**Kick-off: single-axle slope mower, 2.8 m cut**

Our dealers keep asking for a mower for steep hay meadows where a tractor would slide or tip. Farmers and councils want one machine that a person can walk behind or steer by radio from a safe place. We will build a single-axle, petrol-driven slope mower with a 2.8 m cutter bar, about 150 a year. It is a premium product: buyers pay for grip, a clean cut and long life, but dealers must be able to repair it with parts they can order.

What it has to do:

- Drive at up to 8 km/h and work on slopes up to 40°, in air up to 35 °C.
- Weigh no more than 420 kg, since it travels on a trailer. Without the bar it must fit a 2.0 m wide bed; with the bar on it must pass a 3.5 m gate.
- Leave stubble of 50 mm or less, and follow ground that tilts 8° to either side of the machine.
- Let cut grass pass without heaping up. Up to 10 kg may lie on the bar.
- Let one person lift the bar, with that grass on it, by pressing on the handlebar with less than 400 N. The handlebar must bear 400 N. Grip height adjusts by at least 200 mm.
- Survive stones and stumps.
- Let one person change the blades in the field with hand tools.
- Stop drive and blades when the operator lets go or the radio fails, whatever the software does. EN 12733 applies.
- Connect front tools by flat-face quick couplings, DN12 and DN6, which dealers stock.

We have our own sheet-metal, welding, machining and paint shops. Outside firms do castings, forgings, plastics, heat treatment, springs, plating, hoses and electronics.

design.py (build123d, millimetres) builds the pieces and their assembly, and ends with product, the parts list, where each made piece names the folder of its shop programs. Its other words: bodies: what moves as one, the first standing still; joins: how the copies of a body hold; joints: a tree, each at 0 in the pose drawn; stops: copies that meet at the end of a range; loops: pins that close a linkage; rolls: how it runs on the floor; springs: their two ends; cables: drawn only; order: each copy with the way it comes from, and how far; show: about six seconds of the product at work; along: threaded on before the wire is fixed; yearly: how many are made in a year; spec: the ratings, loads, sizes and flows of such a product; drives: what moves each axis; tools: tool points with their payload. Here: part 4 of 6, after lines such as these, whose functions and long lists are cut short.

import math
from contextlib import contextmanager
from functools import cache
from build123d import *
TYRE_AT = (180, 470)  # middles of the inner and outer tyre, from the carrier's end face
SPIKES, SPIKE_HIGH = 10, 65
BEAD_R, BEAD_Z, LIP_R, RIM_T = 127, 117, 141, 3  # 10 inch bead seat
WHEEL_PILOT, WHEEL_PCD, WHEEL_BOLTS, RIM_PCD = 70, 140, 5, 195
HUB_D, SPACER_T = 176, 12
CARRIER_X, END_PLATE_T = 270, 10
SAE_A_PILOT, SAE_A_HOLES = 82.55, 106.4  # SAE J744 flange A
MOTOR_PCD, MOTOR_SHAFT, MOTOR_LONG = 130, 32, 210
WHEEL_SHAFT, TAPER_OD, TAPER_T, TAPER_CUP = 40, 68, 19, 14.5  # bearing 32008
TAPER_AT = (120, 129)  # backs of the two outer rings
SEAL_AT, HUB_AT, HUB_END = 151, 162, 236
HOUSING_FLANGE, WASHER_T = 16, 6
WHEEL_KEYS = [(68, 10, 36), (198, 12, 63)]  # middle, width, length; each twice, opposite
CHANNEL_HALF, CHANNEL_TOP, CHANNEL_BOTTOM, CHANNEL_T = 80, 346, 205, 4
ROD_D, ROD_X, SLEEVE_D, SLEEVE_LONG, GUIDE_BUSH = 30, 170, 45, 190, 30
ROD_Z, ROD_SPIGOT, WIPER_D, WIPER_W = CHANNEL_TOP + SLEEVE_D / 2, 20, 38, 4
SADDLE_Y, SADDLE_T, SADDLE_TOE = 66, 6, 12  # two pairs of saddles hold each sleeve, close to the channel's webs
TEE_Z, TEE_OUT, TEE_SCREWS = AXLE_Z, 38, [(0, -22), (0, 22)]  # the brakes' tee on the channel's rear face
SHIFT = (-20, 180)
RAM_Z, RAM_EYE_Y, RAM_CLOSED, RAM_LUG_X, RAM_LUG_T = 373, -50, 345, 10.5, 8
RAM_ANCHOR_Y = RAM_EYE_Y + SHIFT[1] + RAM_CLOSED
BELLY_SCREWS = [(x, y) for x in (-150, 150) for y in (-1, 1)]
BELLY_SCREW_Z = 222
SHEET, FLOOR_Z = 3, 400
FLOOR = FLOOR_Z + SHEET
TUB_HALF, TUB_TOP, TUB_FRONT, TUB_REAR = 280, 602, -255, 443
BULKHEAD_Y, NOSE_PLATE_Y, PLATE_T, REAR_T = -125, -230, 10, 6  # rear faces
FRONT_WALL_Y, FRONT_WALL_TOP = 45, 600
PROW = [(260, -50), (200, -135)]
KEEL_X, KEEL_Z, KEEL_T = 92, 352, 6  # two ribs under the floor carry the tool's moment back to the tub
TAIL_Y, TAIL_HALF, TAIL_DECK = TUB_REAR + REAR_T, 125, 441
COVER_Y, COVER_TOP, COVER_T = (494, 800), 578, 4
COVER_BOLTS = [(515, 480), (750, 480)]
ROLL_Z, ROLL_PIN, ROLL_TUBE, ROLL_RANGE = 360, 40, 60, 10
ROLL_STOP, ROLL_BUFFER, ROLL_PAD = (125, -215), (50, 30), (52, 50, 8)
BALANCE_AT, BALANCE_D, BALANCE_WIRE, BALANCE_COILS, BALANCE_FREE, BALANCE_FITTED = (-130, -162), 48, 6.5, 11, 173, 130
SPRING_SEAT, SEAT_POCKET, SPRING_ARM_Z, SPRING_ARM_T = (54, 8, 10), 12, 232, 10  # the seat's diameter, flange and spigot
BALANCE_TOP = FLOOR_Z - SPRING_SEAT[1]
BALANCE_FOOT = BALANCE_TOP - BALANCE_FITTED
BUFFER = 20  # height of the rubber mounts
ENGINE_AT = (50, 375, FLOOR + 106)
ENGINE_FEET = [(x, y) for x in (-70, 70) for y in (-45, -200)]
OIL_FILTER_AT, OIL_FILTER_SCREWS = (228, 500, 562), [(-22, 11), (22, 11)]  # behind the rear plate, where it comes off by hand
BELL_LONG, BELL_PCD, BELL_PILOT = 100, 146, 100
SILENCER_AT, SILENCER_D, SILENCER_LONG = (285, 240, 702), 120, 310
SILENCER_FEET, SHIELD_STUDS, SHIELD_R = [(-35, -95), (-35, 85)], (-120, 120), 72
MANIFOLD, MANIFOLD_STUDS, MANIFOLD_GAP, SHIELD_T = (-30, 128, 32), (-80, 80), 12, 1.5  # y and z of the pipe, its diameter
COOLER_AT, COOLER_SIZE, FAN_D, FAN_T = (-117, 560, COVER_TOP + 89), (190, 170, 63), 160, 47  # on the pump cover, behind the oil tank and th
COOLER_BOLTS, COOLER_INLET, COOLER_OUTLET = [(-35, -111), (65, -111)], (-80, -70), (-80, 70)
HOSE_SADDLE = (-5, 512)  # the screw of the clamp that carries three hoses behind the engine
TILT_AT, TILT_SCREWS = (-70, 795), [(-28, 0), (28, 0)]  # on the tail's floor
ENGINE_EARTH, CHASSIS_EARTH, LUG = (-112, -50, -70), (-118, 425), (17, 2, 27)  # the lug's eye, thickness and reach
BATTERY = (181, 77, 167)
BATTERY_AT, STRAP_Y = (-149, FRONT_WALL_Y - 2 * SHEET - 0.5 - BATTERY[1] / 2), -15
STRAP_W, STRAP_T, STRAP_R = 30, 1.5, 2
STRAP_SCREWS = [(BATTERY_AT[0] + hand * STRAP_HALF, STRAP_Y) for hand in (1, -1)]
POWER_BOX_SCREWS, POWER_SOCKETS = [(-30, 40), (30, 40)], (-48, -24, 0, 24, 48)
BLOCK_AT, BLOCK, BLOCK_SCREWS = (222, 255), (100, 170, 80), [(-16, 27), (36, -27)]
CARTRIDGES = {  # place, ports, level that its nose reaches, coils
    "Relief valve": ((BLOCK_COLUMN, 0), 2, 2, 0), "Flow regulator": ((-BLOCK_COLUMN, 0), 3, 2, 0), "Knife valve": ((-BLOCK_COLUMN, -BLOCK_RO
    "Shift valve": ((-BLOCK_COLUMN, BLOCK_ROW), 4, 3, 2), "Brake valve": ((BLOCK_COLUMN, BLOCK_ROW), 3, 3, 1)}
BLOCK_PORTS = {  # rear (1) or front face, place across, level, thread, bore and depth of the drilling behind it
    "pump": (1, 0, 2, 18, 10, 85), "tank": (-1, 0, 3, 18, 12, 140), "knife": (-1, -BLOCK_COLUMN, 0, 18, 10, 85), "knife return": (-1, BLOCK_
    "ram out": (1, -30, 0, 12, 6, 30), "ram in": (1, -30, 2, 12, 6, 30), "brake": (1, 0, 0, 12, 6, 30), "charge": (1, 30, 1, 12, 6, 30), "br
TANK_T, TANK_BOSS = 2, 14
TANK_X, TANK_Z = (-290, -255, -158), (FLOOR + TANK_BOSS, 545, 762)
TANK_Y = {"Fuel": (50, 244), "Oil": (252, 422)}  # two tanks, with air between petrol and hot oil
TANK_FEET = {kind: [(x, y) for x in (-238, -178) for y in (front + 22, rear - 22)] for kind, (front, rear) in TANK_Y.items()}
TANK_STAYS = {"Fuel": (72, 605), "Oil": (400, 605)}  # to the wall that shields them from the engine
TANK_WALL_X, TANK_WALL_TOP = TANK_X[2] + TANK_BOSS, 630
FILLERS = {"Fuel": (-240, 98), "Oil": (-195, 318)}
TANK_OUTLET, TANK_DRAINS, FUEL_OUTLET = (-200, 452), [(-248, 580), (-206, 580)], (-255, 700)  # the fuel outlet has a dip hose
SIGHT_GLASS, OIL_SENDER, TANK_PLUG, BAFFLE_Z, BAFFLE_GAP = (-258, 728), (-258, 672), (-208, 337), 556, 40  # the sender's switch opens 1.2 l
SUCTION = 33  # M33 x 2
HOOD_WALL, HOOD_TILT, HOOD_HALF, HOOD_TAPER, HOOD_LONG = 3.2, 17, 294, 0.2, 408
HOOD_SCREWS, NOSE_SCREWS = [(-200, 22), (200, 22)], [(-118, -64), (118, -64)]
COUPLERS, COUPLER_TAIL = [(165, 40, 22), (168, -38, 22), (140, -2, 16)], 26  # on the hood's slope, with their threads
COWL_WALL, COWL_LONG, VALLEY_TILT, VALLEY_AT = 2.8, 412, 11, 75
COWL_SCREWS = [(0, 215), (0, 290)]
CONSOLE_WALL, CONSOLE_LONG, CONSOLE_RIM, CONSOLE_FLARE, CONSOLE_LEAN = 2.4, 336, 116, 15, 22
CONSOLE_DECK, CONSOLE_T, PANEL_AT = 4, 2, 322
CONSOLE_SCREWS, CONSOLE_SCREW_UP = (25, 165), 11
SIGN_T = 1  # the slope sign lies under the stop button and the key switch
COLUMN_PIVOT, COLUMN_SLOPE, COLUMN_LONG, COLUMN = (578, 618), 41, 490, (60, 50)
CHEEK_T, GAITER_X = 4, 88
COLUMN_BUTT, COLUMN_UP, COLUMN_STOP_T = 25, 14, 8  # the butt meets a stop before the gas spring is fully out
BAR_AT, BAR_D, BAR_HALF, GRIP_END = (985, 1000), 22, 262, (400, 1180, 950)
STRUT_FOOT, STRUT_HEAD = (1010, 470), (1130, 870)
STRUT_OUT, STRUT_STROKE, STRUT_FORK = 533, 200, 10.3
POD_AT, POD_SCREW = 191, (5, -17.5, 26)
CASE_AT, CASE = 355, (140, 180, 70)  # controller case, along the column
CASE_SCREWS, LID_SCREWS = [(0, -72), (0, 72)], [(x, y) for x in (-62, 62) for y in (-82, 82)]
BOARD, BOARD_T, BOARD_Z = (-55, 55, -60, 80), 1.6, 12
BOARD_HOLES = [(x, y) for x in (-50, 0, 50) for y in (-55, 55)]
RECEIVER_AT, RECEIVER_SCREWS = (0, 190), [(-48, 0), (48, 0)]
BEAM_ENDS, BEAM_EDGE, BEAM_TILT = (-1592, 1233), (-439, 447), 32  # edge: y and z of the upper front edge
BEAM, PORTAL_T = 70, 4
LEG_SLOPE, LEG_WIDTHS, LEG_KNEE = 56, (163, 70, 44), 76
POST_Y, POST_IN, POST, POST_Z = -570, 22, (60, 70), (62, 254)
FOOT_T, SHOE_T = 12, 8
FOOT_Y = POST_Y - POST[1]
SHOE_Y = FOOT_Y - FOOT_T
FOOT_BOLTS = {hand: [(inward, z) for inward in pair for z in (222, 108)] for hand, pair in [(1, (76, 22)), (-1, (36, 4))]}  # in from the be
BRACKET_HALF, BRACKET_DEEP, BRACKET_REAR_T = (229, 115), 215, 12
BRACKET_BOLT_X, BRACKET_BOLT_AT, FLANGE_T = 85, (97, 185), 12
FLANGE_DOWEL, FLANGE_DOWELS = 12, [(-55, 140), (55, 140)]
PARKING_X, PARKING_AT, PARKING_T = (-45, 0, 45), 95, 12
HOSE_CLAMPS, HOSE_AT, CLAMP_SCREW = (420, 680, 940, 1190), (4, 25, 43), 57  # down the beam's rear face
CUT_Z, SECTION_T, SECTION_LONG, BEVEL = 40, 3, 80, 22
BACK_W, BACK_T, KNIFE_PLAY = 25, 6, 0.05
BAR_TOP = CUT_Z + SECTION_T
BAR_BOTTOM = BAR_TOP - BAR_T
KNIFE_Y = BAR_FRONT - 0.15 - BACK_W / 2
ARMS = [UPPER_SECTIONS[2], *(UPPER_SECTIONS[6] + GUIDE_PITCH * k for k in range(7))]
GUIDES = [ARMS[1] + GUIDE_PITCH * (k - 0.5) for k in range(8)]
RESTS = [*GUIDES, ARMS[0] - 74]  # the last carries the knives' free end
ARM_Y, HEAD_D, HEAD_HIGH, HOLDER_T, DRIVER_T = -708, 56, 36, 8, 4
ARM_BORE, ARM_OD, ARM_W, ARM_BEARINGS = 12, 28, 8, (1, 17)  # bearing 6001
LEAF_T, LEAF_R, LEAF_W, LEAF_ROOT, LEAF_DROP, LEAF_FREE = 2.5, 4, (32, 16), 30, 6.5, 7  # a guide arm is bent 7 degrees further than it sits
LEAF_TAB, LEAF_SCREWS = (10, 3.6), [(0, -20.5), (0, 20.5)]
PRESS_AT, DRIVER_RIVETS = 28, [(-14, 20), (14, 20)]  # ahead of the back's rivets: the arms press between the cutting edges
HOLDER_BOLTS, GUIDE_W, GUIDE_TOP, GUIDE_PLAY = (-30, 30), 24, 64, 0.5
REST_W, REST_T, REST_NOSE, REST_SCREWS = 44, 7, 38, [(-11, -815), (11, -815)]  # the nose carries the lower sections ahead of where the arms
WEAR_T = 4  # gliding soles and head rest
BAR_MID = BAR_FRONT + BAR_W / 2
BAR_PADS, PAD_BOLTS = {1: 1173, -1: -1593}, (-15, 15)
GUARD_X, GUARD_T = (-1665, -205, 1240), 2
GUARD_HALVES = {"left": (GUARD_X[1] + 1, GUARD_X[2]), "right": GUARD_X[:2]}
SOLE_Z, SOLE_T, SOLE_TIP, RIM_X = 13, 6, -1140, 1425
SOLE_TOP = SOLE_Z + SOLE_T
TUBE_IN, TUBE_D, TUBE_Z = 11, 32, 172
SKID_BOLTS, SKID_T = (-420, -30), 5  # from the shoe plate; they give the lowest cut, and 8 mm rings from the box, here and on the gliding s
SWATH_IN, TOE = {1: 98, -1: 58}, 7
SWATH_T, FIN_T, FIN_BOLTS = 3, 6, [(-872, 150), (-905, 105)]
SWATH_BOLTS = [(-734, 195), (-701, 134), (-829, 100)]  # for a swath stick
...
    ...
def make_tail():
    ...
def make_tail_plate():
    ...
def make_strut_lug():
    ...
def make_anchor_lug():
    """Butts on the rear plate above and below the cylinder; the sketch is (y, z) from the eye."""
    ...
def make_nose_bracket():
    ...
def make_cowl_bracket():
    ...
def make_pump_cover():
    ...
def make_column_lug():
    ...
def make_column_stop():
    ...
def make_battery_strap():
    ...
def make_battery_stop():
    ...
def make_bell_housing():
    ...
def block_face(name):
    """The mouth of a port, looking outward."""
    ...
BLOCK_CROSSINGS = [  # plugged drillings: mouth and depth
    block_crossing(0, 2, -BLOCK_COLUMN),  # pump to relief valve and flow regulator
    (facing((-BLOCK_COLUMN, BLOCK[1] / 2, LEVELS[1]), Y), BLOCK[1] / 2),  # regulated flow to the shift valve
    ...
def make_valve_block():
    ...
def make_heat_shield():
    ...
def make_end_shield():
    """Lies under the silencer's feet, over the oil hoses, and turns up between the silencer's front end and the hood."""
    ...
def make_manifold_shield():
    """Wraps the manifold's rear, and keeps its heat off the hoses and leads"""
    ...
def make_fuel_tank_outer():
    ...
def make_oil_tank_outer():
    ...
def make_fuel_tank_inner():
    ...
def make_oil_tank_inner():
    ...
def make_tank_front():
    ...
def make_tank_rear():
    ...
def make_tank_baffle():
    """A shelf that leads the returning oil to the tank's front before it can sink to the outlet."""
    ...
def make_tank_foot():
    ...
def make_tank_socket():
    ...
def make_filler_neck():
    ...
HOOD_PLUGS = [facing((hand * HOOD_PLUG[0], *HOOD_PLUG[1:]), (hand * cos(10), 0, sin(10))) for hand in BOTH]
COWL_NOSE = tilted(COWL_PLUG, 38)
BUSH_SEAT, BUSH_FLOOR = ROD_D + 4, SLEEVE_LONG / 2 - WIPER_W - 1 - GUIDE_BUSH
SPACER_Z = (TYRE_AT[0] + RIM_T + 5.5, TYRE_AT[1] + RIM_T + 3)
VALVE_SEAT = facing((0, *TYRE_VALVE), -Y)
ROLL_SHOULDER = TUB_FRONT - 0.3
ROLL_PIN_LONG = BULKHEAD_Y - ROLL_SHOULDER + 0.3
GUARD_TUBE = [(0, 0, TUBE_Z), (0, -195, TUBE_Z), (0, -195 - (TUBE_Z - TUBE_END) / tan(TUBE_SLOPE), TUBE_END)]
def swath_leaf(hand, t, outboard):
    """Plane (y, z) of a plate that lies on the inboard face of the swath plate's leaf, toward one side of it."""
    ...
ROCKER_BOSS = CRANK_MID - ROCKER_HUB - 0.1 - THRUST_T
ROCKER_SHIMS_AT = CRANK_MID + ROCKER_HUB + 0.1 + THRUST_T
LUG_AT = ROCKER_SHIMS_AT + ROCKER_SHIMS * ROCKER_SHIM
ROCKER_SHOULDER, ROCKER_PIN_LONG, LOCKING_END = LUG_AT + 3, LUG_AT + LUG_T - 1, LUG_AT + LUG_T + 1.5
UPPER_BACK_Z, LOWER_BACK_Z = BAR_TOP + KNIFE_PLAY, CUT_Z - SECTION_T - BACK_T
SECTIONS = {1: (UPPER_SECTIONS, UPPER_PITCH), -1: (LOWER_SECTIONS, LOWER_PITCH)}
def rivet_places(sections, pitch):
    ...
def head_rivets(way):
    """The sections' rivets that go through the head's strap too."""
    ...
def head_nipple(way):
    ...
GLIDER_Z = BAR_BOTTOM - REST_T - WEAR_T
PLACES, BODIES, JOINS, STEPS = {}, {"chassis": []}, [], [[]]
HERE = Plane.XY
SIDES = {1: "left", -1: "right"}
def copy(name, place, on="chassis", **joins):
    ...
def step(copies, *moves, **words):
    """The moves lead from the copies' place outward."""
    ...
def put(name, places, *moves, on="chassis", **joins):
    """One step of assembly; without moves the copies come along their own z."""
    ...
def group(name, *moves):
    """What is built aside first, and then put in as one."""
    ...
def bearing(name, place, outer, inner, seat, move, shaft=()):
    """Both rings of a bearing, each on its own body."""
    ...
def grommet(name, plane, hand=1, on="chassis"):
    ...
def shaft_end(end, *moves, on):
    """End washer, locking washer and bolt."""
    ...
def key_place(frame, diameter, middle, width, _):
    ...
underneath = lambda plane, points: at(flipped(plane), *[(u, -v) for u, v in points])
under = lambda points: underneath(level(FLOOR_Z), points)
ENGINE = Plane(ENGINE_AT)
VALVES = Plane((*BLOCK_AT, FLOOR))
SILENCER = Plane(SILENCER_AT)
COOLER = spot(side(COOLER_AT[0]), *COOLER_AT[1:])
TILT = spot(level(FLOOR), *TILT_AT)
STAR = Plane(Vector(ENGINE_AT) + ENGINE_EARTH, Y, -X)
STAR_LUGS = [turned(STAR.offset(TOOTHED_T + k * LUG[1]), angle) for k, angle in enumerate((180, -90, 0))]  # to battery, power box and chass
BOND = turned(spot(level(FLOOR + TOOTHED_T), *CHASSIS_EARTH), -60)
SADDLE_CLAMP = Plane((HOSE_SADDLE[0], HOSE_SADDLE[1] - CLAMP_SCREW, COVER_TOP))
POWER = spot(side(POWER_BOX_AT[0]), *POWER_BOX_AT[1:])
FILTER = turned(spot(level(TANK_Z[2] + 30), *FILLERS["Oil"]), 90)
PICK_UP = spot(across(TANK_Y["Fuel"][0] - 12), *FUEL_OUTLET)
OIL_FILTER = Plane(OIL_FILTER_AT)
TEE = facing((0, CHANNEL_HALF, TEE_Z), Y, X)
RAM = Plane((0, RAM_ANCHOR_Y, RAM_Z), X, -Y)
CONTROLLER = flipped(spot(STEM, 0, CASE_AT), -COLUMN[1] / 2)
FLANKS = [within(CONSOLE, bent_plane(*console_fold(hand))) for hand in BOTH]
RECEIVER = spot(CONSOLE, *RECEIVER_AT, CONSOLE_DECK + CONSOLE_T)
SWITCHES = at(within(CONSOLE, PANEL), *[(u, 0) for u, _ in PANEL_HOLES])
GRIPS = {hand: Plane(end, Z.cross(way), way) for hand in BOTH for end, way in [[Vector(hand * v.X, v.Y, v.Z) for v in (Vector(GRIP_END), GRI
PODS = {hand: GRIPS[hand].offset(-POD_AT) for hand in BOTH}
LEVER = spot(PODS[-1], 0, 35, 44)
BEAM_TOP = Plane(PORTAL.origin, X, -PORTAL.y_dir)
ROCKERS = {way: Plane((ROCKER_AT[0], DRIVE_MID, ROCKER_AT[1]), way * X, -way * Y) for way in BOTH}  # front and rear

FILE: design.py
WRISTS = {way: spot(ROCKERS[way], 0, -ROCKER_PIN_AT[way], ROCKER_GAP / 2) for way in BOTH}
ECCENTRICS = {way: Plane((CRANK_AT[0], DRIVE_MID, CRANK_AT[1] + way * THROW), X, -way * Y) for way in BOTH}
ENDS = {1: "front", -1: "rear"}


def fit_chassis():
    tub = put("Tub", HERE)
    plates = put("Bulkhead", across(BULKHEAD_Y), -Z * 120, weld=tub) + put("Nose plate", across(NOSE_PLATE_Y), -Z * 120, weld=tub)
    tube = put("Roll tube", spot(across(BULKHEAD_Y), 0, ROLL_Z), -Y * 200, weld=plates)
    rear = put("Rear plate", across(TAIL_Y), Y * 60, weld=tub)
    for x in (KEEL_X, -KEEL_X - KEEL_T):
        put("Keel", side(x), -Z * 120, weld=tub + plates[:1] + rear)
        put("Nose keel", side(x), -Z * 120, weld=tub + plates)
    for hand in BOTH:
        put("Roll pad", roll_pad(hand), -Z * 60, weld=plates[1:])
    put("Spring seat", flipped(spot(level(BALANCE_TOP), *BALANCE_AT)), weld=tub)
    put("Weld nut M6", under(STRAP_SCREWS), weld=tub)
    put("Weld nut M8", under([CHASSIS_EARTH]), weld=tub)
    wall = put("Front wall", HERE, Z * 250, weld=tub)
    put("Weld nut M6", underneath(level(FRONT_WALL_TOP - SHEET), HOOD_SCREWS), weld=wall)
    put("Tank wall", side(TANK_WALL_X), Z * 250, weld=tub + wall + rear)
    for hand in BOTH:
        rear_end, front_end = (Vector(hand * x, y, 0) for x, y in PROW)
        along = (front_end - rear_end).normalized()
        put("Prow plate", lying(rear_end, along, Z, along.cross(Z) * hand, SHEET), Z * 250, weld=tub)
    put("Battery stop", [spot(across(y), BATTERY_AT[0], FLOOR) for y in (BATTERY_AT[1] - BATTERY[1] / 2 - 0.5, FRONT_WALL_Y - SHEET)], Z * 100, weld=tub)
    for name, seat, face, screws in [("Nose bracket", tub, NOSE.offset(-BUFFER - 4), NOSE_SCREWS), ("Cowl bracket", wall, VALLEY.offset(-BUFFER - SHEET), COWL_SCREWS)]:
        bracket = put(name, HERE, Z * 250, weld=seat)
        put("Weld nut M6", underneath(face, screws), -face.z_dir * 8, weld=bracket)
    tail = put("Tail", HERE, Y * 60, weld=rear)
    put("Weld nut M6", under(shifted(TILT_SCREWS, TILT_AT)), weld=tail)
    deck = put("Tail plate", HERE, Z * 150, weld=tail)
    put("Strut lug", [spot(side(x), *STRUT_FOOT) for x in (STRUT_FORK, -STRUT_FORK - CHEEK_T)], Z * 100, weld=deck)
    put("Anchor lug", [spot(side(x), RAM_ANCHOR_Y, RAM_Z) for x in (RAM_LUG_X, -RAM_LUG_X - RAM_LUG_T)], -Z * 120, weld=tail + rear)
    for hand in BOTH:
        inside = [facing((hand * (TAIL_HALF - SHEET), *p), -hand * X) for p in COVER_BOLTS]
        put("Weld nut M8", inside, -hand * X * 60, weld=tail)
    put("Roll bush", spot(across(BULKHEAD_Y), 0, ROLL_Z), Y * 60, -Z * 120, press=tube)
    put("Roll bush", spot(across(TUB_FRONT + 40), 0, ROLL_Z), press=tube)
    for name, plane in [("Floor", level(FLOOR_Z)), ("Tail", level(FLOOR_Z)), ("Wall", across(FRONT_WALL_Y)), ("Battery", across(FRONT_WALL_Y)), ("Rear", across(TAIL_Y))]:
        grommet(name, plane)


def fit_earth(seat, lugs, bolt, move):
    """The seat is bare metal, and the bolt is set without threadlocker."""
    put("Toothed washer", seat, move)
    for lug in lugs:
        put("Earth lug", lug, move)
    put(bolt, seat.offset(TOOTHED_T + len(lugs) * LUG[1]), move)


def fit_hydraulics():
    with group("valve block", -X * 50, Z * 300):
        put("Valve block", VALVES)
        for mouth, _ in BLOCK_CROSSINGS:
            put("Screw plug", within(VALVES, mouth))
        for name, (seat, *_) in CARTRIDGES.items():
            put(name, spot(VALVES, *seat, BLOCK[2]))
        for name, (*_, size, _, _) in BLOCK_PORTS.items():
            put(f"Hose fitting M{size}", within(VALVES, block_face(name)))
    put("Bolt M8x16", under(shifted(BLOCK_SCREWS, BLOCK_AT)))
    put("Tilt sensor", TILT, Z * 300)
    put("Button screw M6x16", at(TILT.offset(4), *TILT_SCREWS), Z * 300)
    fit_earth(spot(level(FLOOR), *CHASSIS_EARTH), [BOND], "Bolt M8x16", Z * 300)
    with group("power unit", Z * 500):
        step([copy(name, place, on) for name, place, on in [("Engine block", ENGINE, "chassis"), ("Engine cowling", ENGINE, "chassis"), ("Engine crankshaft", SHAFT, "engine shaft")]])
        fit_earth(STAR, STAR_LUGS, "Bolt M8x20", -X * 120)
        put("Manifold shield", ENGINE, Y * 120)
        put("Button screw M6x10", at(within(ENGINE, MANIFOLD_SEAT).offset(SHIELD_T), *[(x, 0) for x in MANIFOLD_STUDS]))
        put("Jaw coupling", SHAFT, on="engine shaft")
        put("Bell housing", SHAFT)
        put("Cap screw M8x25", at(SHAFT.offset(12), *circle_of(4, BELL_PCD, 45)))
        step([copy("Pump stack", ENGINE), copy("Pump shaft", SHAFT, "engine shaft")], Y * 120)
        put("Cap screw M10x30", at(SHAFT.offset(BELL_LONG + 14), *circle_of(2, SAE_A_HOLES, 90)), Y * 400)
    put("Bolt M10x20", under(shifted(ENGINE_FEET, ENGINE_AT)))
    put("End shield", HERE, X * 200)
    put("Silencer", SILENCER, X * 200)
    for (x, y), out in zip(shifted(SILENCER_FEET, SILENCER_AT), (-83, 95)):
        put("Bolt M8x16", facing((x, y, TUB_TOP - SHEET), -Z), -Z * 25, Y * out, Z * 400)
    studs = within(SILENCER, SHIELD_FRAME)
    put("Heat shield", SILENCER, studs.z_dir * 200)
    put("Button screw M6x10", at(studs, *[(0, y, SHIELD_R + SHIELD_T) for y in SHIELD_STUDS]))
    with group("pump cover", Z * 350):
        cover = put("Pump cover", HERE)
        put("Column lug", [spot(side(x), *COLUMN_PIVOT) for x in (33.3, -39.3)], Z * 100, weld=cover)
        put("Weld nut M8", at(side(-TAIL_HALF), *shifted(COOLER_BOLTS, COOLER_AT[1:])), X * 60, weld=cover)
        steepest = COLUMN_SLOPE + COLUMN_UP
        stop = COLUMN_PIVOT[0] + (COLUMN[1] / 2 + (COVER_TOP + COLUMN_STOP_T - COLUMN_PIVOT[1]) * cos(steepest)) / sin(steepest)
        put("Column stop", spot(level(COVER_TOP), 0, stop), weld=cover)
        grommet("Suction", side(-TAIL_HALF - COVER_T))
        grommet("Harness", level(COVER_TOP - COVER_T))
        put("Weld nut M6", underneath(level(COVER_TOP - COVER_T), [HOSE_SADDLE]), weld=cover)
        put("Hose clamp", SADDLE_CLAMP)
        put("Cap screw M6x40", spot(SADDLE_CLAMP, 0, CLAMP_SCREW, 25))
        put("Power box", POWER)
        put("Button screw M6x12", at(flipped(POWER, -COVER_T), *[(u, -v) for u, v in POWER_BOX_SCREWS]), -X * 60, -Z * 200)
    for hand in BOTH:
        put("Bolt M8x16", [facing((hand * (TAIL_HALF + COVER_T), *p), hand * X) for p in COVER_BOLTS], hand * X * 200)
    put("Filter head", OIL_FILTER, Y * 30, Z * 200)
    put("Bolt M8x16", at(across(TUB_REAR), *shifted(OIL_FILTER_SCREWS, OIL_FILTER_AT[::2])), -Y * 42, -X * 70, Z * 300)
    put("Oil filter", OIL_FILTER, -Z * 15, X * 200)


def fit_tank(kind, ends):
    (front, rear), stay = TANK_Y[kind], TANK_STAYS[kind]
    start, filler = Plane((0, front + TANK_T, 0)), spot(level(TANK_Z[2]), *FILLERS[kind])
    with group(f"{kind.lower()} tank", Z * 450):
        first = put(ends[0], across(front + TANK_T))
        inner = put(f"{kind} tank inner", start, Y * 100, weld=first)
        if kind == "Oil":
            put("Tank baffle", level(BAFFLE_Z), -X * 200, weld=inner)
        outer = put(f"{kind} tank outer", start, Y * 250, weld=first + inner)
        last = put(ends[1], across(rear), Y * 100, weld=inner + outer)
        put("Filler neck", filler, weld=outer)
        put("Tank foot", at(level(FLOOR), *TANK_FEET[kind]), -Z * 60, weld=inner)
        put("Tank foot", spot(side(TANK_X[2]), *stay), weld=inner)
        if kind == "Fuel":
            put("Tank socket", spot(across(front), *FUEL_OUTLET), weld=first)
            put("Filler cap", filler.offset(30))
        else:
            sockets = [facing((x, rear, z), Y) for x, z in [*TANK_DRAINS, SIGHT_GLASS, OIL_SENDER]]
            sump = flipped(spot(level(TANK_Z[0]), *TANK_PLUG))
            put("Tank socket", sump, weld=inner)
            put("Tank socket", sockets, weld=last)
            put("Suction socket", facing((TANK_OUTLET[0], rear, TANK_OUTLET[1]), Y), weld=last)
            for name, socket in zip(["Hose fitting M18", "Hose fitting M18", "Sight glass", "Oil sender", "Drain plug"], [*sockets, sump]):
                put(name, socket.offset(12))
            put("Return filter", FILTER, Z * 220)
    put("Bolt M8x16", under(TANK_FEET[kind]))
    seat = spot(side(TANK_WALL_X + SHEET), *stay)
    if kind == "Fuel":
        put("Fuel clip", seat)
    put("Bolt M8x16", seat.offset(1 if kind == "Fuel" else 0))


def fit_tanks():
    fit_tank("Fuel", ["Tank front", "Tank end"])
    fit_tank("Oil", ["Tank end", "Tank rear"])
    put(f"Hose fitting M{SUCTION}", facing((TANK_OUTLET[0], TANK_Y["Oil"][1] + TANK_BOSS, TANK_OUTLET[1]), Y))


def fit_battery():
    put("Battery", spot(level(FLOOR), *BATTERY_AT), Z * 18, -Y * 34, Z * 400)  # up over its stop, and out from under the wall's flange
    put("Battery strap", spot(level(FLOOR), BATTERY_AT[0], STRAP_Y), Z * 400)
    put("Button screw M6x10", at(level(FLOOR + STRAP_T), *STRAP_SCREWS), Z * 400)


def fit_tool_flange():
    on, pin = "portal", Plane((0, ROLL_SHOULDER, ROLL_Z), X, Y)
    with group("tool flange", -Y * 250):
        flange = put("Tool flange", FLANGE, on=on)
        put("Roll pin", pin, on=on, weld=flange)
        put("Spring arm", spot(level(0), *BALANCE_AT), -Z * 60, on=on, weld=flange)
        put("Roll buffer", at(level(TONGUE_Z), *both_sides([ROLL_STOP])), Z * 30, Y * 100, on=on)
        put("Dowel", at(FLANGE.offset(-FLANGE_T), *FLANGE_DOWELS), -FLANGE.z_dir * 60, on=on, press=flange)
    shaft_end(pin.offset(ROLL_PIN_LONG), -Z * 150, on=on)
    foot = spot(level(BALANCE_FOOT), *BALANCE_AT)
    with group("balance spring", -Z * (SPRING_SEAT[2] + 1), -X * 200):  # it goes in slack, with the flange at its stop, and the bolt tensions it
        put("Spring seat", foot, on=on)
        put("Balance spring", foot, on=on)
    put("Thin nut M12", flipped(spot(level(SPRING_ARM_Z - SPRING_ARM_T), *BALANCE_AT)), on=on)
    put("Bolt M12x60", flipped(foot, SEAT_POCKET - SPRING_SEAT[1] - 60), on=on)


def fit_bearing_unit(hand):
    hub, on, drum = HUBS[hand], "carrier", f"{SIDES[hand]} drum"
    out = hub.z_dir
    step([copy("Wheel motor", WHEEL_MOTORS[hand], on), copy("Wheel motor shaft", hub, drum)], -out * 58, -Z * 250)
    with group(f"{SIDES[hand]} bearing unit", out * 120):
        housing = put("Bearing housing", hub, on=on)
        cones = [bearing("Wheel bearing", place, on, drum, housing, place.z_dir * 180)[1] for place in (hub.offset(TAPER_AT[1]), flipped(hub, TAPER_AT[0]))]
        with group(f"{SIDES[hand]} wheel shaft", out * 200):
            put("Wheel shaft", hub, on=drum, press=cones)
            for key, d in zip(WHEEL_KEYS, (MOTOR_SHAFT, WHEEL_SHAFT)):
                for angle in (0, 180):
                    put(f"Key {key[1]}x{key[2]}", key_place(turned(hub, angle), d, *key), on=drum)
        put("Shaft nut", hub.offset(TAPER_AT[0] - TAPER_T - 9), -out * 150, on=drum)
        put("Shaft seal", hub.offset(SEAL_AT), on=on, press=housing)
        put("Wheel sleeve", hub, -out * 150, on=drum)
    put("Cap screw M12x40", at(hub.offset(HOUSING_FLANGE), *circle_of(4, MOTOR_PCD, 45)), out * 280, on=on)


def fit_carrier():
    on, sleeves = "carrier", []
    step([copy("Ram barrel", RAM), copy("Ram rod", RAM.offset(SHIFT[1]), on)], -Y * 55, -Z * 150)
    fit_tool_flange()
    with group("carrier", -Z * 300):
        channel = put("Axle channel", HERE, on=on)
        put("Ram lug", [Plane((x, RAM_EYE_Y, RAM_Z), Y, X) for x in (RAM_LUG_X, -RAM_LUG_X - RAM_LUG_T)], Z * 100, on=on, weld=channel)
        for way in BOTH:
            put("Weld nut M8", [facing((x, y * (CHANNEL_HALF - CHANNEL_T), BELLY_SCREW_Z), -y * Y) for x, y in BELLY_SCREWS if y == way], on=on, weld=channel)
        put("Weld nut M6", underneath(TEE.offset(-CHANNEL_T), TEE_SCREWS), on=on, weld=channel)
        for hand in BOTH:
            put("Axle end plate", HUBS[hand].offset(-END_PLATE_T), on=on, weld=channel)
            line = spot(across(0), hand * ROD_X, ROD_Z)
            sides = (line, turned(flipped(line), 180))
            saddles = put("Saddle", [plane.offset(y - SADDLE_T / 2) for plane in sides for y in (-SADDLE_Y, SADDLE_Y)], Z * 100, on=on, weld=channel)
            sleeve = put("Guide sleeve", line, Z * 100, on=on, weld=saddles)
            sleeves.append((line, sleeve))
        for hand, (line, sleeve) in zip(BOTH, sleeves):
            for end in (line, flipped(line)):
                put("Guide bush", end.offset(BUSH_FLOOR), on=on, press=sleeve)
                put("Rod wiper", end.offset(SLEEVE_LONG / 2 - WIPER_W), on=on, press=sleeve)
            grommet("Axle", across(CHANNEL_HALF), hand, on)
            fit_bearing_unit(hand)
        put("Brake tee", TEE, on=on)
        put("Button screw M6x16", at(TEE.offset(4), *TEE_SCREWS), on=on)
        put("Belly guard", HERE, -Z * 100, on=on)
        for way in BOTH:
            put("Bolt M8x16", [facing((x, y * (CHANNEL_HALF + SHEET), BELLY_SCREW_Z), y * Y) for x, y in BELLY_SCREWS if y == way], on=on)
    put("Guide rod", [facing((hand * ROD_X, BULKHEAD_Y, ROD_Z), Y) for hand in BOTH], Y * 600)
    seats = at(across(BULKHEAD_Y - PLATE_T), *both_sides([(ROD_X, ROD_Z)]))
    put("Heavy washer M12", seats, -Y * 2, -Z * 250)
    put("Bolt M12x30", [seat.offset(HEAVY_WASHER[2]) for seat in seats], -Y * 31, -Z * 250)
    for y, body in [(RAM_ANCHOR_Y, "chassis"), (RAM_EYE_Y, on)]:
        face = RAM_LUG_X + RAM_LUG_T
        out = Y * math.copysign(52, y), -Z * 300
        put("Bolt M16x60", facing((face, y, RAM_Z), X), X * 61, *out, on=body)
        put("Lock nut M16", facing((-face, y, RAM_Z), -X), -X * 40, *out, on=body)


def fit_wheel(name, middle, on, free, phase=0):
    """The valve lies in the half that looks away from the twin wheel: the outer (1) or the inner (-1)."""
    with group(name, middle.z_dir * 600):
        tyre = put("Spiked tyre", turned(middle, phase), on=on)
        for way, half in zip(BOTH, (middle, flipped(middle))):
            rim = put("Rim half", half, half.z_dir * 200, on=on, press=tyre)  # the bead is stretched onto its seat
            if way == free:
                stem = within(half, VALVE_SEAT)
                put("Tyre valve", stem, stem.z_dir * 10, half.z_dir * 150, on=on, press=rim)
        bolts = circle_of(WHEEL_BOLTS, RIM_PCD, 180)
        for name, face in [("Bolt M8x25", flipped(middle, -RIM_T)), ("Lock nut M8", middle.offset(RIM_T))]:  # on their washers they press the soft rim with 125 MPa
            put("Washer M8", at(face, *bolts), face.z_dir * 200, on=on)
            put(name, at(face.offset(WASHERS[8][2]), *bolts), face.z_dir * 200, on=on)


def fit_drum(hand):
    hub, name = HUBS[hand], SIDES[hand]
    on, out, bolts = f"{name} drum", hub.z_dir, circle_of(WHEEL_BOLTS, WHEEL_PCD)
    put("Wheel hub", hub, on=on)
    shaft_end(hub.offset(HUB_END), out * 100, on=on)
    fit_wheel(f"{name} inner wheel", hub.offset(TYRE_AT[0]), on, -1)
    seat = hub.offset(TYRE_AT[0] + RIM_T)
    with group(f"{name} spacer", out * 250):
        tube = put("Spacer tube", hub, on=on)
        put("Spacer flange", seat, -out * 60, on=on, weld=tube)
        put("Spacer flange", hub.offset(TYRE_AT[1] - RIM_T - SPACER_T), on=on, weld=tube)
    for place, (u, v) in zip(at(seat.offset(SPACER_T), *bolts), bolts):
        put("Cap screw M12x30", place, out * 200, (hub.x_dir * u + hub.y_dir * v) * 5, on=on)
    outer = turned(hub.offset(TYRE_AT[1]), 180)
    fit_wheel(f"{name} outer wheel", outer, on, 1, 90 / SPIKES)
    put("Heavy washer M12", at(outer.offset(RIM_T), *bolts), out * 200, on=on)
    put("Bolt M12x25", at(outer.offset(RIM_T + HEAVY_WASHER[2]), *bolts), out * 200, on=on)
    put("Hub cap", hub.offset(SPACER_Z[1]), out * 200, on=on, press=tube)


def fit_console():
    on = "column"
    for hand in BOTH:
        grommet("Console", CONSOLE.offset(CONSOLE_DECK), hand, on)
    put("Radio receiver", RECEIVER, on=on)
    put("Button screw M4x10", at(RECEIVER.offset(3), *RECEIVER_SCREWS), on=on)
    put("Slope sign", within(CONSOLE, PANEL), on=on)
    for place, front, back in zip(SWITCHES, ("Stop button", "Display", "Key switch"), ("Contact block", "Display nut", "Key contacts")):
        put(front, place.offset(0 if front == "Display" else SIGN_T), on=on)
        put(back, place, -place.z_dir * 52, CONSOLE.z_dir * 150, on=on)
    put("Console cover", CONSOLE, CONSOLE.z_dir * 200, on=on)
    for flank in FLANKS:
        put("Button screw M4x8", at(flipped(flank, -CONSOLE_WALL), *[(u, -CONSOLE_SCREW_UP) for u in CONSOLE_SCREWS]), on=on)


def fit_column():
    on, half = "column", COLUMN[0] / 2
    with group("column", Z * 400):
        column = put("Column", STEM, on=on)
        put("Weld nut M6", at(STEM, *[(u, CASE_AT + v, 3 - COLUMN[1] / 2) for u, v in CASE_SCREWS]), STEM.z_dir * 8, STEM.y_dir * 250, on=on, weld=column)
        put("Column boss", spot(side(0), *COLUMN_PIVOT), on=on, weld=column)
        cheeks = put("Column cheek", side(half), on=on, weld=column) + put("Column cheek", side(-half - CHEEK_T), -X * 60, on=on, weld=column)
        bar = put("Handlebar", HERE, Y * 300, on=on, weld=cheeks)
        deck = put("Console deck", CONSOLE, on=on, weld=cheeks)
        put("Weld nut M4", underneath(RECEIVER.offset(-CONSOLE_T), RECEIVER_SCREWS), on=on, weld=deck)
        for flank in FLANKS:
            put("Weld nut M4", at(flank.offset(CONSOLE_T), *[(u, CONSOLE_SCREW_UP) for u in CONSOLE_SCREWS]), flank.z_dir * 4, flank.y_dir * 100, on=on, weld=deck)
        for hand in BOTH:
            step([copy("Gaiter", facing((hand * GAITER_X, *BAR_AT), hand * X), on, press=bar)], along=bar[0])
            pod = [copy("Switch pod", PODS[hand], on, clamp=bar)]
            step(pod + [copy("Safety lever", LEVER, "safety lever")] if hand < 0 else pod, PODS[hand].z_dir * 250)
            put("Cap screw M5x16", Plane(PODS[hand].from_local_coords(POD_SCREW), z_dir=PODS[hand].x_dir), on=on)
            put("Grip", GRIPS[hand], GRIPS[hand].z_dir * 200, on=on, press=bar)
        fit_console()
        put("Controller case", CONTROLLER, on=on)
        put("Bonded seal", at(CONTROLLER.offset(3), *CASE_SCREWS), on=on)
        put("Button screw M6x16", at(CONTROLLER.offset(4), *CASE_SCREWS), on=on)
        put("Controller board", CONTROLLER.offset(BOARD_Z), on=on)
        put("Cap screw M3x8", at(CONTROLLER.offset(BOARD_Z + BOARD_T), *BOARD_HOLES), on=on)
        put("Controller lid", CONTROLLER.offset(CASE[2]), on=on)
        put("Cap screw M4x16", at(CONTROLLER.offset(CASE[2] + 8), *LID_SCREWS), on=on)
    put("Bolt M16x100", facing((39.3, *COLUMN_PIVOT), X), X * 300)
    put("Lock nut M16", facing((-39.3, *COLUMN_PIVOT), -X), -X * 300)
    head, foot = (Plane((0, *p), X, STRUT_WAY) for p in (STRUT_HEAD, STRUT_FOOT))
    step([copy("Strut tube", head, "strut tube"), copy("Strut rod", foot, "strut rod")], Y * 50, X * 600)
    put("Strut spacer", [facing((x, *STRUT_HEAD), X) for x in (5.2, -half)], Y * 200, on=on)
    for place, face, length, body in [(STRUT_HEAD, half + CHEEK_T, 80, on), (STRUT_FOOT, STRUT_FORK + CHEEK_T, 40, "chassis")]:
        put(f"Bolt M8x{length}", facing((face, *place), X), X * 300, on=body)
        put("Lock nut M8", facing((-face, *place), -X), -X * 300, on=body)


def fit_cooler():
    put("Oil cooler", COOLER, Z * 300)
    put("Bolt M8x16", [facing((-TAIL_HALF - COVER_T - 4, *p), -X) for p in shifted(COOLER_BOLTS, COOLER_AT[1:])], -X * 200)


def fit_knife(way, *moves):
    """Back is the plane where back and sections meet; its z points into the back."""
    name, (sections, pitch) = "Upper" if way > 0 else "Lower", SECTIONS[way]
    back = Plane((0, KNIFE_Y, UPPER_BACK_Z if way > 0 else LOWER_BACK_Z + BACK_T), X, way * Z)
    on, up, strap = f"{name.lower()} knife", back.z_dir, BACK_T + HEAD_STRAP_T
    head, driven = flipped(spot(back, ROCKER_AT[0], 0), strap), ARMS if way > 0 else []
    blade = lambda x, z: Plane(spot(back, x, 0, z).origin, -way * X, up)
    with group(on, *moves):
        put(f"{name} back", back, on=on)
        put(f"{name} head", head, up * 40, on=on)
        put("Long rivet", at(back, *[(x, 0, strap) for x in HEAD_PINS[way]]), on=on)
        put("Grease nipple", within(head, head_nipple(way)), on=on)
        put(f"{name} section", [blade(x, -SECTION_T) for x in sections if x not in driven], -up * 40, on=on)
        if driven:
            put("Driver section", [blade(x, -SECTION_T) for x in driven], -up * 40, on=on)
            put("Knife driver", [blade(x, 0) for x in driven], on=on)
            put("Short rivet", [spot(blade(x, DRIVER_T), *p) for x in driven for p in DRIVER_RIVETS], on=on)
        put("Head rivet", at(back, *[(x, 0, strap) for x in head_rivets(way)]), on=on)
        put("Rivet", at(back, *[(x, 0, BACK_T) for x in rivet_places(sections, pitch)[:-HEAD_RIVETS[way]]]), on=on)


PIVOTS = at(level(BAR_BOTTOM), *[(x, ARM_Y) for x in ARMS])


def fit_cutter_bar():
    on = "portal"
    put("Bar back", level(BAR_BOTTOM), on=on)
    put("Knife rest", at(level(BAR_BOTTOM), *[(x, 0) for x in RESTS]), -Z * 40, on=on)
    put("Gliding sole", at(level(0), *[(x, 0) for x in GUIDES]), -Z * 40, on=on)
    for length, z, rests in [(20, GLIDER_Z, GUIDES), (16, GLIDER_Z + WEAR_T, RESTS[-1:])]:
        put(f"Button screw M8x{length}", underneath(level(z), [(x + u, y) for x in rests for u, y in REST_SCREWS]), on=on)
    put("Arm holder", [pivot.offset(-HOLDER_T) for pivot in PIVOTS], -Z * 60, on=on)
    for name, z in [("Lock washer M8", BAR_TOP), ("Bolt M8x25", BAR_TOP + LOCK_WASHER[8][2])]:
        put(name, at(level(z), *[(x + u, BAR_MID) for x in ARMS for u in HOLDER_BOLTS]), on=on)
    for k, pivot in enumerate(PIVOTS, 1):
        arm, (low, high) = f"guide arm {k}", ARM_BEARINGS
        put("Shim washer", pivot, on=on)
        with group(arm, Z * 100):
            head = put("Arm head", pivot, on=arm)
            bearing("Arm bearing", pivot.offset(low), arm, on, head, -Z * 40)
            put("Arm spacer", pivot.offset(low + ARM_W), on=on)
            bearing("Arm bearing", pivot.offset(high), arm, on, head, Z * 40)
        put("Shoulder screw 12x25", pivot, on=on)
        put("Thin nut M10", flipped(pivot, -HOLDER_T), on=on)


def fit_knives():
    """As at a knife change, for which each guide comes off by its one screw and the arms are levered up and swung aside; the drive stays shut."""
    fit_knife(-1, Z * (BACK_T + 0.2), -Y * 70, -X * 3000)
    fit_knife(1, -Y * 55, Z * 15, -X * 3000)
    put("Knife guide", [side(x - GUIDE_W / 2) for x in GUIDES], Z * 80, on="portal")
    put("Button screw M8x30", at(level(GUIDE_TOP), *[(x, BAR_MID) for x in GUIDES]), on="portal")
    for k, pivot in enumerate(PIVOTS, 1):
        put("Guide arm", pivot, Z * 40, on=f"guide arm {k}")
        put("Button screw M6x12", at(pivot.offset(HEAD_HIGH + LEAF_T), *LEAF_SCREWS), Z * 40, on=f"guide arm {k}")

def fit_shoe(hand):
    on, name, shoe = "portal", "Drive" if hand > 0 else "Divider", SHOES[hand]
    with group(f"{name.lower()} shoe", -Z * 15, hand * X * 400):
        sole = put(f"{name} sole", level(SOLE_Z), on=on)
        plate = put(f"{name} plate", spot(across(SHOE_Y), 0 if hand > 0 else end_x(hand, 0), 0), Z * 100, on=on, weld=sole)
        put("Bar pad", spot(level(SOLE_TOP), BAR_PADS[hand], BAR_MID), Z * 300, on=on, weld=sole)
        root = spot(shoe, 0, 0 if hand > 0 else -TUBE_D / 2 * tan(TOE))
        tube = put("Guard tube", root, Z * 300, on=on, weld=plate)
        tip = within(root, Plane(GUARD_TUBE[-1], X, Vector(GUARD_TUBE[-1]) - GUARD_TUBE[1]))
        put("Tube cap", tip, -Y * 100, on=on, weld=sole + tube)
        if hand > 0:
            put("Shoe rim", level(SOLE_TOP), X * 100, on=on, weld=sole + plate)
            pivot = spot(across(SHOE_Y - SHOE_T), *ROCKER_AT)
            put("Rocker boss", pivot, X * 250, on=on, weld=plate)
            put("Rocker lug", pivot.offset(LUG_AT), X * 250, on=on, weld=tube)
            put("Head rest", level(SOLE_TOP), Z * 10, -X * 200, on=on)
            put("Sunk screw M6x10", at(level(SOLE_TOP + WEAR_T), *HEAD_REST_SCREWS), Z * 20, -X * 200, on=on)
        put("Skid", shoe, -Z * 60, on=on)
        put("Lock nut M8", at(shoe.offset(SOLE_TOP), *[(0, y) for y in SKID_BOLTS]), -hand * X * 200, on=on)
        put("Bolt M8x25", at(flipped(shoe, SOLE_Z - SKID_T), *[(0, -y) for y in SKID_BOLTS]), on=on)
    seat = spot(level(BAR_TOP + HEAD_GUIDE_T * (hand > 0)), BAR_PADS[hand], BAR_MID)
    if hand > 0:
        for k, kind in enumerate(HEAD_SHIMS):
            put(f"{kind} shim", seat.offset(sum(SHIM_T[below] for below in HEAD_SHIMS[:k]) - HEAD_GUIDE_T), Z * 40, -X * 150, Z * 300, on=on)
        put("Head guide", flipped(seat), Z * 40, -X * 150, Z * 300, on=on)
    put(f"Bolt M10x{45 if hand > 0 else 25}", at(seat, *[(u, 0) for u in PAD_BOLTS]), Z * 60, -hand * X * 150, Z * 300, on=on)


def fit_leg(hand, beam):
    on, t, end = "portal", PORTAL_T, Vector(end_x(hand, 0), *BEAM_EDGE)
    inward, down, deep = -hand * X, Vector(0, -cos(LEG_SLOPE), -sin(LEG_SLOPE)), Vector(0, sin(LEG_SLOPE), -cos(LEG_SLOPE))
    flank = put("Leg side", lying((end.X, 0, 0), Y, Z, inward, t), hand * X * 60, on=on, weld=beam)
    top = put("Leg top", lying(end, inward, down, deep, t), -Y * 300, on=on, weld=beam + flank)
    bottom = put("Leg bottom", lying(end + deep * LEG_DEEP, inward, down, -deep, t), down * 400, on=on, weld=beam + flank)
    knee = end + inward * LEG_EDGE[1].X + down * LEG_EDGE[1].Y
    for name, edge in [("Leg gusset", LEG_EDGE[0]), ("Leg web", LEG_EDGE[2])]:
        way = (edge - LEG_EDGE[1]).normalized()
        along = inward * way.X + down * way.Y
        out = along.cross(deep) * math.copysign(1, along.cross(deep).dot(inward))
        put(name, lying(knee, along, deep, -out, t), out * 300, on=on, weld=top + bottom)
    middle = Plane((end_x(hand, POST_IN), POST_Y - POST[1] / 2, 0))
    post = put("Post", middle, -Y * 100, on=on, weld=flank + top + bottom)
    put("Post cap", middle.offset(POST_Z[1]), -Y * 120, on=on, weld=post)
    put(f"Foot plate {SIDES[hand]}", lying((end.X, FOOT_Y, 0), inward, Z, -Y, FOOT_T), -Y * 60, on=on, weld=post)


def fit_portal():
    on = "portal"
    with group("portal", Y * 300):
        beam = put("Beam", PORTAL, on=on)
        rear = put("Bracket rear", FLANGE.offset(-BRACKET_REAR_T), on=on, weld=beam)
        rim = put("Bracket rim", PORTAL.offset(PORTAL_T), -PORTAL.z_dir * 120, on=on, weld=rear)
        put("Bracket spacer", at(PORTAL.offset(PORTAL_T), *[(hand * BRACKET_BOLT_X, BRACKET_BOLT_AT[1]) for hand in BOTH]), -PORTAL.z_dir * 120, on=on, weld=rear)
        put("Bracket front", PORTAL, -PORTAL.z_dir * 60, on=on, weld=beam + rim)
        put("Parking plate", BEAM_TOP.offset(-PARKING_T), on=on, weld=beam)
        for hand in BOTH:
            fit_leg(hand, beam)
            put("Thread insert", at(across(SHOE_Y), *[(end_x(hand, u), z) for u, z in FOOT_BOLTS[hand]]), on=on)
        put("Thread insert", at(FLANGE, *both_sides([(BRACKET_BOLT_X, BRACKET_BOLT_AT[0])])), on=on)
        put("Parking socket", at(BEAM_TOP, *[(x, PARKING_AT) for x in PARKING_X]), on=on)
        put("Rivet nut", at(FLANGE, *[(x, CLAMP_SCREW) for x in HOSE_CLAMPS]), on=on)
        put("Hose clamp", at(FLANGE, *[(x, 0) for x in HOSE_CLAMPS]), on=on)
        put("Cap screw M6x40", at(FLANGE.offset(25), *[(x, CLAMP_SCREW) for x in HOSE_CLAMPS]), on=on)
    for hand in BOTH:
        leaf = swath_leaf(hand, 0, 1)
        out = leaf.z_dir * hand
        with group(f"{SIDES[hand]} swath plate", Z * 300):
            put(f"Swath plate {SIDES[hand]}", HERE, on=on)
            put("Fin", swath_leaf(hand, FIN_T, -1), -out * 60, on=on)
            put("Button screw M8x20", [facing(leaf.from_local_coords(p) - out * FIN_T, -out) for p in FIN_BOLTS], on=on)
            put("Button screw M8x16", [facing(leaf.from_local_coords(p), -out) for p in SWATH_BOLTS], on=on)
            put("Lock nut M8", [facing(leaf.from_local_coords(p) + out * SWATH_T, out) for p in FIN_BOLTS + SWATH_BOLTS], on=on)
        seats = [spot(across(SHOE_Y - SHOE_T - SWATH_T * (u > POST_IN)), end_x(hand, u), z) for u, z in FOOT_BOLTS[hand]]
        put("Washer M10", seats, -Y * 10, hand * X * 400, on=on)
        for length, pair in [(25, seats[:2]), (20, seats[2:])]:
            put(f"Bolt M10x{length}", [seat.offset(2) for seat in pair], -Y * 30, hand * X * 400, on=on)


def fit_knife_drive():
    on, front = "portal", CRANK.z_dir
    step([copy("Knife motor", CRANK, on), copy("Knife motor shaft", CRANK, "crank")], Y * 150)
    for mouth, (*_, size) in zip(KNIFE_MOUTHS, KNIFE_PORTS):
        put(f"Hose end M{size}", within(CRANK, mouth), within(CRANK, mouth).z_dir * 40, on=on)
    with group("crank unit", front * 45, Z * 350):
        housing = put("Crank housing", CRANK, on=on)
        _, ring = bearing("Crank bearing", CRANK.offset(CRANK_BEARINGS[1]), on, "crank", housing, front * 80)
        shaft = put("Crank shaft", CRANK, front * 200, on="crank", press=ring)
        bearing("Crank bearing", CRANK.offset(CRANK_BEARINGS[0]), on, "crank", housing, -front * 150, shaft)
        put("Circlip 35", CRANK.offset(CRANK_BEARINGS[0] - CIRCLIP[CRANK_BORE][1]), -front * 150, on="crank", snap=shaft)
        put("Key 8x50", key_place(CRANK, CRANK_END, *CRANK_KEY), X * 5, front * 120, on="crank")
    put("Cap screw M8x30", at(CRANK.offset(12), *circle_of(4, CRANK_PCD, 45)), front * 220, Z * 300, on=on)
    fit_con_rod(-1, front * 66, Z * 300)
    fit_rocker(-1, front * 20, X * 4, Z * 350)
    fit_rocker(1, X * 4, Z * 350)
    fit_con_rod(1, front * 35, Vector(40, 0, 10), Z * 300)
    end = CRANK.offset(CRANK_MID + ECCENTRIC_LONG)
    put("Crank washer", end, front * 10, Z * 300, on="crank")
    put("Lock washer M8", end.offset(4), front * 10, Z * 300, on="crank")
    put("Bolt M8x20", end.offset(4 + LOCK_WASHER[8][2]), front * 30, Z * 300, on="crank")
    for k, way in enumerate((-1, 1), 1):
        pin, rocker = WRISTS[way], f"{ENDS[way]} rocker"
        put("Thrust washer", pin.offset(WRIST_CLIP - THRUST_T - 0.25), pin.z_dir * 10, Vector(-74, 0, 10), Z * 350, on=rocker)
        put("Circlip 16", pin.offset(WRIST_CLIP + 0.05), pin.z_dir * 10, on=rocker, snap=f"Wrist pin-{k}")
        put("Grease nipple", pin.offset(WRIST_CLIP + 4), pin.z_dir * 10, Vector(-74, 0, 10), Z * 350, on=rocker)
    pivot = spot(across(SHOE_Y - SHOE_T), *ROCKER_AT)
    put("Thrust washer", at(pivot, (0, 0, ROCKER_BOSS), (0, 0, ROCKER_SHIMS_AT - THRUST_T)), Z * 300, on=on)
    for k in range(ROCKER_SHIMS):
        put("Rocker shim", pivot.offset(ROCKER_SHIMS_AT + k * ROCKER_SHIM), Z * 300, on=on)
    put("Rocker pin", pivot, front * 550, on=on)
    put("Bolt M8x25", flipped(pivot, -SHOE_T), on=on)
    put("Locking rings", pivot.offset(ROCKER_SHOULDER), on=on)
    put("Pressure ring", pivot.offset(ROCKER_SHOULDER + LOCKING_RING), on=on)
    put("Large washer M8", pivot.offset(LOCKING_END), on=on)
    put("Bolt M8x20", pivot.offset(LOCKING_END + 2), on=on)


def fit_rocker(way, *moves):
    place, on = ROCKERS[way], f"{ENDS[way]} rocker"
    with group(on, *moves):
        hub = put("Rocker hub", place, on=on)
        lever = put(on.capitalize(), place.offset(ROCKER_GAP / 2), -place.z_dir * 60, on=on, press=hub, weld=hub)  # a fillet all round on both faces
        put("Rocker bush", place.offset(1), -place.z_dir * 60, on=on, press=hub)
        put("Rocker bush", place.offset(ROCKER_HUB - 21), on=on, press=hub)
        put("Wrist pin", WRISTS[way], -place.z_dir * 60, on=on, press=lever)
        put("Thrust washer", WRISTS[way].offset(LEVER_T + 0.25), on=on)


def fit_con_rod(way, *moves):
    centre, rod = ECCENTRICS[way], f"{ENDS[way]} rod"
    seat = ECCENTRIC_LONG - ECCENTRIC_W
    place = Plane(centre.offset(seat + 0.5).origin, (ROCKER_AT[0] - CRANK_AT[0], 0, -way * ROD_RISE), centre.z_dir)
    with group(rod, *moves):
        eye = put("Con rod", place, on=rod)
        put("Needle bush", spot(place, CON_ROD, 0), on=rod, press=eye)
        _, ring = bearing("Big end", centre.offset(seat), rod, "crank", eye, centre.z_dir * 60)
        put("Eccentric", centre, -centre.z_dir * 60, on="crank", press=ring)


def fit_mower():
    on = "portal"
    with group("mower", -PORTAL.z_dir * 60, -Y * 300):
        fit_cutter_bar()
        for hand in BOTH:
            fit_shoe(hand)
        fit_portal()
        fit_knife_drive()
        fit_knives()
        put("Knife guard left", Plane((GUARD_HALVES["left"][0], 0, 0)), -X * 3000, on="left guard")
        put("Knife guard right", Plane((GUARD_X[0], 0, 0)), -X * 1600, on="right guard")
    put("Bolt M10x25", at(FLANGE.offset(FLANGE_T), *[(hand * BRACKET_BOLT_X, BRACKET_BOLT_AT[0]) for hand in BOTH]), FLANGE.z_dir * 30, Z * 500, on=on)
    seats = at(flipped(PORTAL), *[(hand * BRACKET_BOLT_X, -BRACKET_BOLT_AT[1]) for hand in BOTH])
    put("Washer M10", seats, on=on)
    put("Bolt M10x90", [seat.offset(WASHERS[10][2]) for seat in seats], on=on)


def fit_covers():
    seats = [(size, spot(NOSE, u, v, -BUFFER)) for u, v, size in COUPLERS]
    for size, seat in seats:
        put(f"Coupler socket M{size}", seat)
        put(f"Bulkhead nut M{size}", flipped(seat, -4), -NOSE.z_dir * (COUPLER_TAIL - 3), Y * (-40 - seat.origin.Y), Z * 400)
    feet = {"Hood": at(level(FRONT_WALL_TOP), *HOOD_SCREWS) + at(NOSE.offset(-BUFFER), *NOSE_SCREWS), "Cowl": at(VALLEY.offset(-BUFFER), *COWL_SCREWS)}
    for (name, mounts), frame, wall in zip(feet.items(), (HOOD, COWL), (HOOD_WALL, COWL_WALL)):
        for mount in mounts:
            put("Cover mount", mount, mount.z_dir * 300)
        put(name, frame, *([NOSE.z_dir * 56, Z * 450] if name == "Hood" else [HOOD.z_dir * 450]))
        for seat in HOOD_PLUGS if name == "Hood" else [COWL_NOSE]:
            plug = within(frame, seat)
            put(f"{name} plug", plug, plug.z_dir * 12)
        for mount in mounts:
            put("Cover washer", mount.offset(BUFFER + wall), mount.z_dir * 300)
            put("Button screw M6x12", mount.offset(BUFFER + wall + 2), mount.z_dir * 300)
    step([copy(f"Coupler plug M{size}", seat) for size, seat in seats], NOSE.z_dir * 120)
    put("Fuel pick-up", PICK_UP)


fit_chassis()
fit_tanks()
fit_hydraulics()
fit_battery()
fit_carrier()
for hand in BOTH:
    fit_drum(hand)
fit_column()
fit_cooler()
fit_mower()
fit_covers()

if __name__ == "__main__":
    assembly = Compound(children=[
        *[place * piece for piece in [make_tub()] for place in PLACES["Tub"]],  # Tub
        *[place * piece for piece in [make_bulkhead()] for place in PLACES["Bulkhead"]],  # Bulkhead
        *[place * piece for piece in [make_nose_plate()] for place in PLACES["Nose plate"]],  # Nose plate
        *[place * piece for piece in [make_roll_tube()] for place in PLACES["Roll tube"]],  # Roll tube
        *[place * piece for piece in [make_rear_plate()] for place in PLACES["Rear plate"]],  # Rear plate
        *[place * piece for piece in [make_keel()] for place in PLACES["Keel"]],  # Keel
        *[place * piece for piece in [make_nose_keel()] for place in PLACES["Nose keel"]],  # Nose keel
        *[place * piece for piece in [make_weld_nut(6)] for place in PLACES["Weld nut M6"]],  # Weld nut M6
        *[place * piece for piece in [make_front_wall()] for place in PLACES["Front wall"]],  # Front wall
        *[place * piece for piece in [make_prow_plate()] for place in PLACES["Prow plate"]],  # Prow plate
        *[place * piece for piece in [make_battery_stop()] for place in PLACES["Battery stop"]],  # Battery stop
        *[place * piece for piece in [make_nose_bracket()] for place in PLACES["Nose bracket"]],  # Nose bracket
        *[place * piece for piece in [make_cowl_bracket()] for place in PLACES["Cowl bracket"]],  # Cowl bracket
        *[place * piece for piece in [make_tail()] for place in PLACES["Tail"]],  # Tail
        *[place * piece for piece in [make_tail_plate()] for place in PLACES["Tail plate"]],  # Tail plate
        *[place * piece for piece in [make_strut_lug()] for place in PLACES["Strut lug"]],  # Strut lug
        *[place * piece for piece in [make_anchor_lug()] for place in PLACES["Anchor lug"]],  # Anchor lug
        *[place * piece for piece in [make_weld_nut(8)] for place in PLACES["Weld nut M8"]],  # Weld nut M8
        *[place * piece for piece in [make_ring(40, 44, 40)] for place in PLACES["Roll bush"]],  # Roll bush
        *[place * piece for piece in [make_grommet("Floor")] for place in PLACES["Floor grommet"]],  # Floor grommet
        *[place * piece for piece in [make_grommet("Tail")] for place in PLACES["Tail grommet"]],  # Tail grommet
        *[place * piece for piece in [make_grommet("Wall")] for place in PLACES["Wall grommet"]],  # Wall grommet
        *[place * piece for piece in [make_grommet("Battery")] for place in PLACES["Battery grommet"]],  # Battery grommet
        *[place * piece for piece in [make_grommet("Rear")] for place in PLACES["Rear grommet"]],  # Rear grommet
        *[place * piece for piece in [make_valve_block()] for place in PLACES["Valve block"]],  # Valve block
        *[place * piece for piece in [make_set_screw(10, 8)] for place in PLACES["Screw plug"]],  # Screw plug
        *[place * piece for piece in [make_cartridge("Relief valve")] for place in PLACES["Relief valve"]],  # Relief valve
        *[place * piece for piece in [make_cartridge("Flow regulator")] for place in PLACES["Flow regulator"]],  # Flow regulator
        *[place * piece for piece in [make_cartridge("Knife valve")] for place in PLACES["Knife valve"]],  # Knife valve
        *[place * piece for piece in [make_cartridge("Shift valve")] for place in PLACES["Shift valve"]],  # Shift valve
        *[place * piece for piece in [make_cartridge("Brake valve")] for place in PLACES["Brake valve"]],  # Brake valve
        *[place * piece for piece in [make_hose_fitting(18)] for place in PLACES["Hose fitting M18"]],  # Hose fitting M18
        *[place * piece for piece in [make_hose_fitting(12)] for place in PLACES["Hose fitting M12"]],  # Hose fitting M12
        *[place * piece for piece in [make_hex_bolt(8, 16)] for place in PLACES["Bolt M8x16"]],  # Bolt M8x16
        *[place * piece for piece in [make_oil_cooler()] for place in PLACES["Oil cooler"]],  # Oil cooler
        *[place * piece for piece in [make_earth_lug()] for place in PLACES["Earth lug"]],  # Earth lug
        *[place * piece for piece in [make_ring(8.4, 15, TOOTHED_T, 0.1)] for place in PLACES["Toothed washer"]],  # Toothed washer
        *[place * piece for piece in [make_tilt_sensor()] for place in PLACES["Tilt sensor"]],  # Tilt sensor
        *[place * piece for piece in [make_button_screw(6, 12)] for place in PLACES["Button screw M6x12"]],  # Button screw M6x12
        *[place * piece for piece in [make_engine_block()] for place in PLACES["Engine block"]],  # Engine block
        *[place * piece for piece in [make_engine_cowling()] for place in PLACES["Engine cowling"]],  # Engine cowling
        *[place * piece for piece in [make_engine_crankshaft()] for place in PLACES["Engine crankshaft"]],  # Engine crankshaft
        *[place * piece for piece in [make_jaw_coupling()] for place in PLACES["Jaw coupling"]],  # Jaw coupling
        *[place * piece for piece in [make_bell_housing()] for place in PLACES["Bell housing"]],  # Bell housing
        *[place * piece for piece in [make_cap_screw(8, 25)] for place in PLACES["Cap screw M8x25"]],  # Cap screw M8x25
        *[place * piece for piece in [make_pump_stack()] for place in PLACES["Pump stack"]],  # Pump stack
        *[place * piece for piece in [make_pump_shaft()] for place in PLACES["Pump shaft"]],  # Pump shaft
        *[place * piece for piece in [make_cap_screw(10, 30)] for place in PLACES["Cap screw M10x30"]],  # Cap screw M10x30
        *[place * piece for piece in [make_hex_bolt(10, 20)] for place in PLACES["Bolt M10x20"]],  # Bolt M10x20
        *[place * piece for piece in [make_silencer()] for place in PLACES["Silencer"]],  # Silencer
        *[place * piece for piece in [make_heat_shield()] for place in PLACES["Heat shield"]],  # Heat shield
        *[place * piece for piece in [make_end_shield()] for place in PLACES["End shield"]],  # End shield
        *[place * piece for piece in [make_manifold_shield()] for place in PLACES["Manifold shield"]],  # Manifold shield
        *[place * piece for piece in [make_button_screw(6, 10)] for place in PLACES["Button screw M6x10"]],  # Button screw M6x10
        *[place * piece for piece in [make_pump_cover()] for place in PLACES["Pump cover"]],  # Pump cover
        *[place * piece for piece in [make_column_lug()] for place in PLACES["Column lug"]],  # Column lug
        *[place * piece for piece in [make_column_stop()] for place in PLACES["Column stop"]],  # Column stop
        *[place * piece for piece in [make_grommet("Suction")] for place in PLACES["Suction grommet"]],  # Suction grommet
        *[place * piece for piece in [make_grommet("Harness")] for place in PLACES["Harness grommet"]],  # Harness grommet
        *[place * piece for piece in [make_power_box()] for place in PLACES["Power box"]],  # Power box
        *[place * piece for piece in [make_tank_front()] for place in PLACES["Tank front"]],  # Tank front
        *[place * piece for piece in [make_tank_socket()] for place in PLACES["Tank socket"]],  # Tank socket
        *[place * piece for piece in [make_fuel_tank_inner()] for place in PLACES["Fuel tank inner"]],  # Fuel tank inner
        *[place * piece for piece in [make_fuel_tank_outer()] for place in PLACES["Fuel tank outer"]],  # Fuel tank outer
        *[place * piece for piece in [make_filler_neck()] for place in PLACES["Filler neck"]],  # Filler neck
        *[place * piece for piece in [make_tank_foot()] for place in PLACES["Tank foot"]],  # Tank foot
        *[place * piece for piece in [make_oil_tank_inner()] for place in PLACES["Oil tank inner"]],  # Oil tank inner
        *[place * piece for piece in [make_oil_tank_outer()] for place in PLACES["Oil tank outer"]],  # Oil tank outer
        *[place * piece for piece in [make_tank_rear()] for place in PLACES["Tank rear"]],  # Tank rear
        *[place * piece for piece in [make_tank_baffle()] for place in PLACES["Tank baffle"]],  # Tank baffle
        *[place * piece for piece in [make_filler_cap()] for place in PLACES["Filler cap"]],  # Filler cap
        *[place * piece for piece in [make_return_filter()] for place in PLACES["Return filter"]],  # Return filter
        *[place * piece for piece in [make_sight_glass()] for place in PLACES["Sight glass"]],  # Sight glass
        *[place * piece for piece in [make_oil_sender()] for place in PLACES["Oil sender"]],  # Oil sender
        *[place * piece for piece in [make_drain_plug()] for place in PLACES["Drain plug"]],  # Drain plug
        *[place * piece for piece in [make_battery()] for place in PLACES["Battery"]],  # Battery
        *[place * piece for piece in [make_battery_strap()] for place in PLACES["Battery strap"]],  # Battery strap
        *[place * piece for piece in [make_ram_barrel()] for place in PLACES["Ram barrel"]],  # Ram barrel
        *[place * piece for piece in [make_ram_rod()] for place in PLACES["Ram rod"]],  # Ram rod
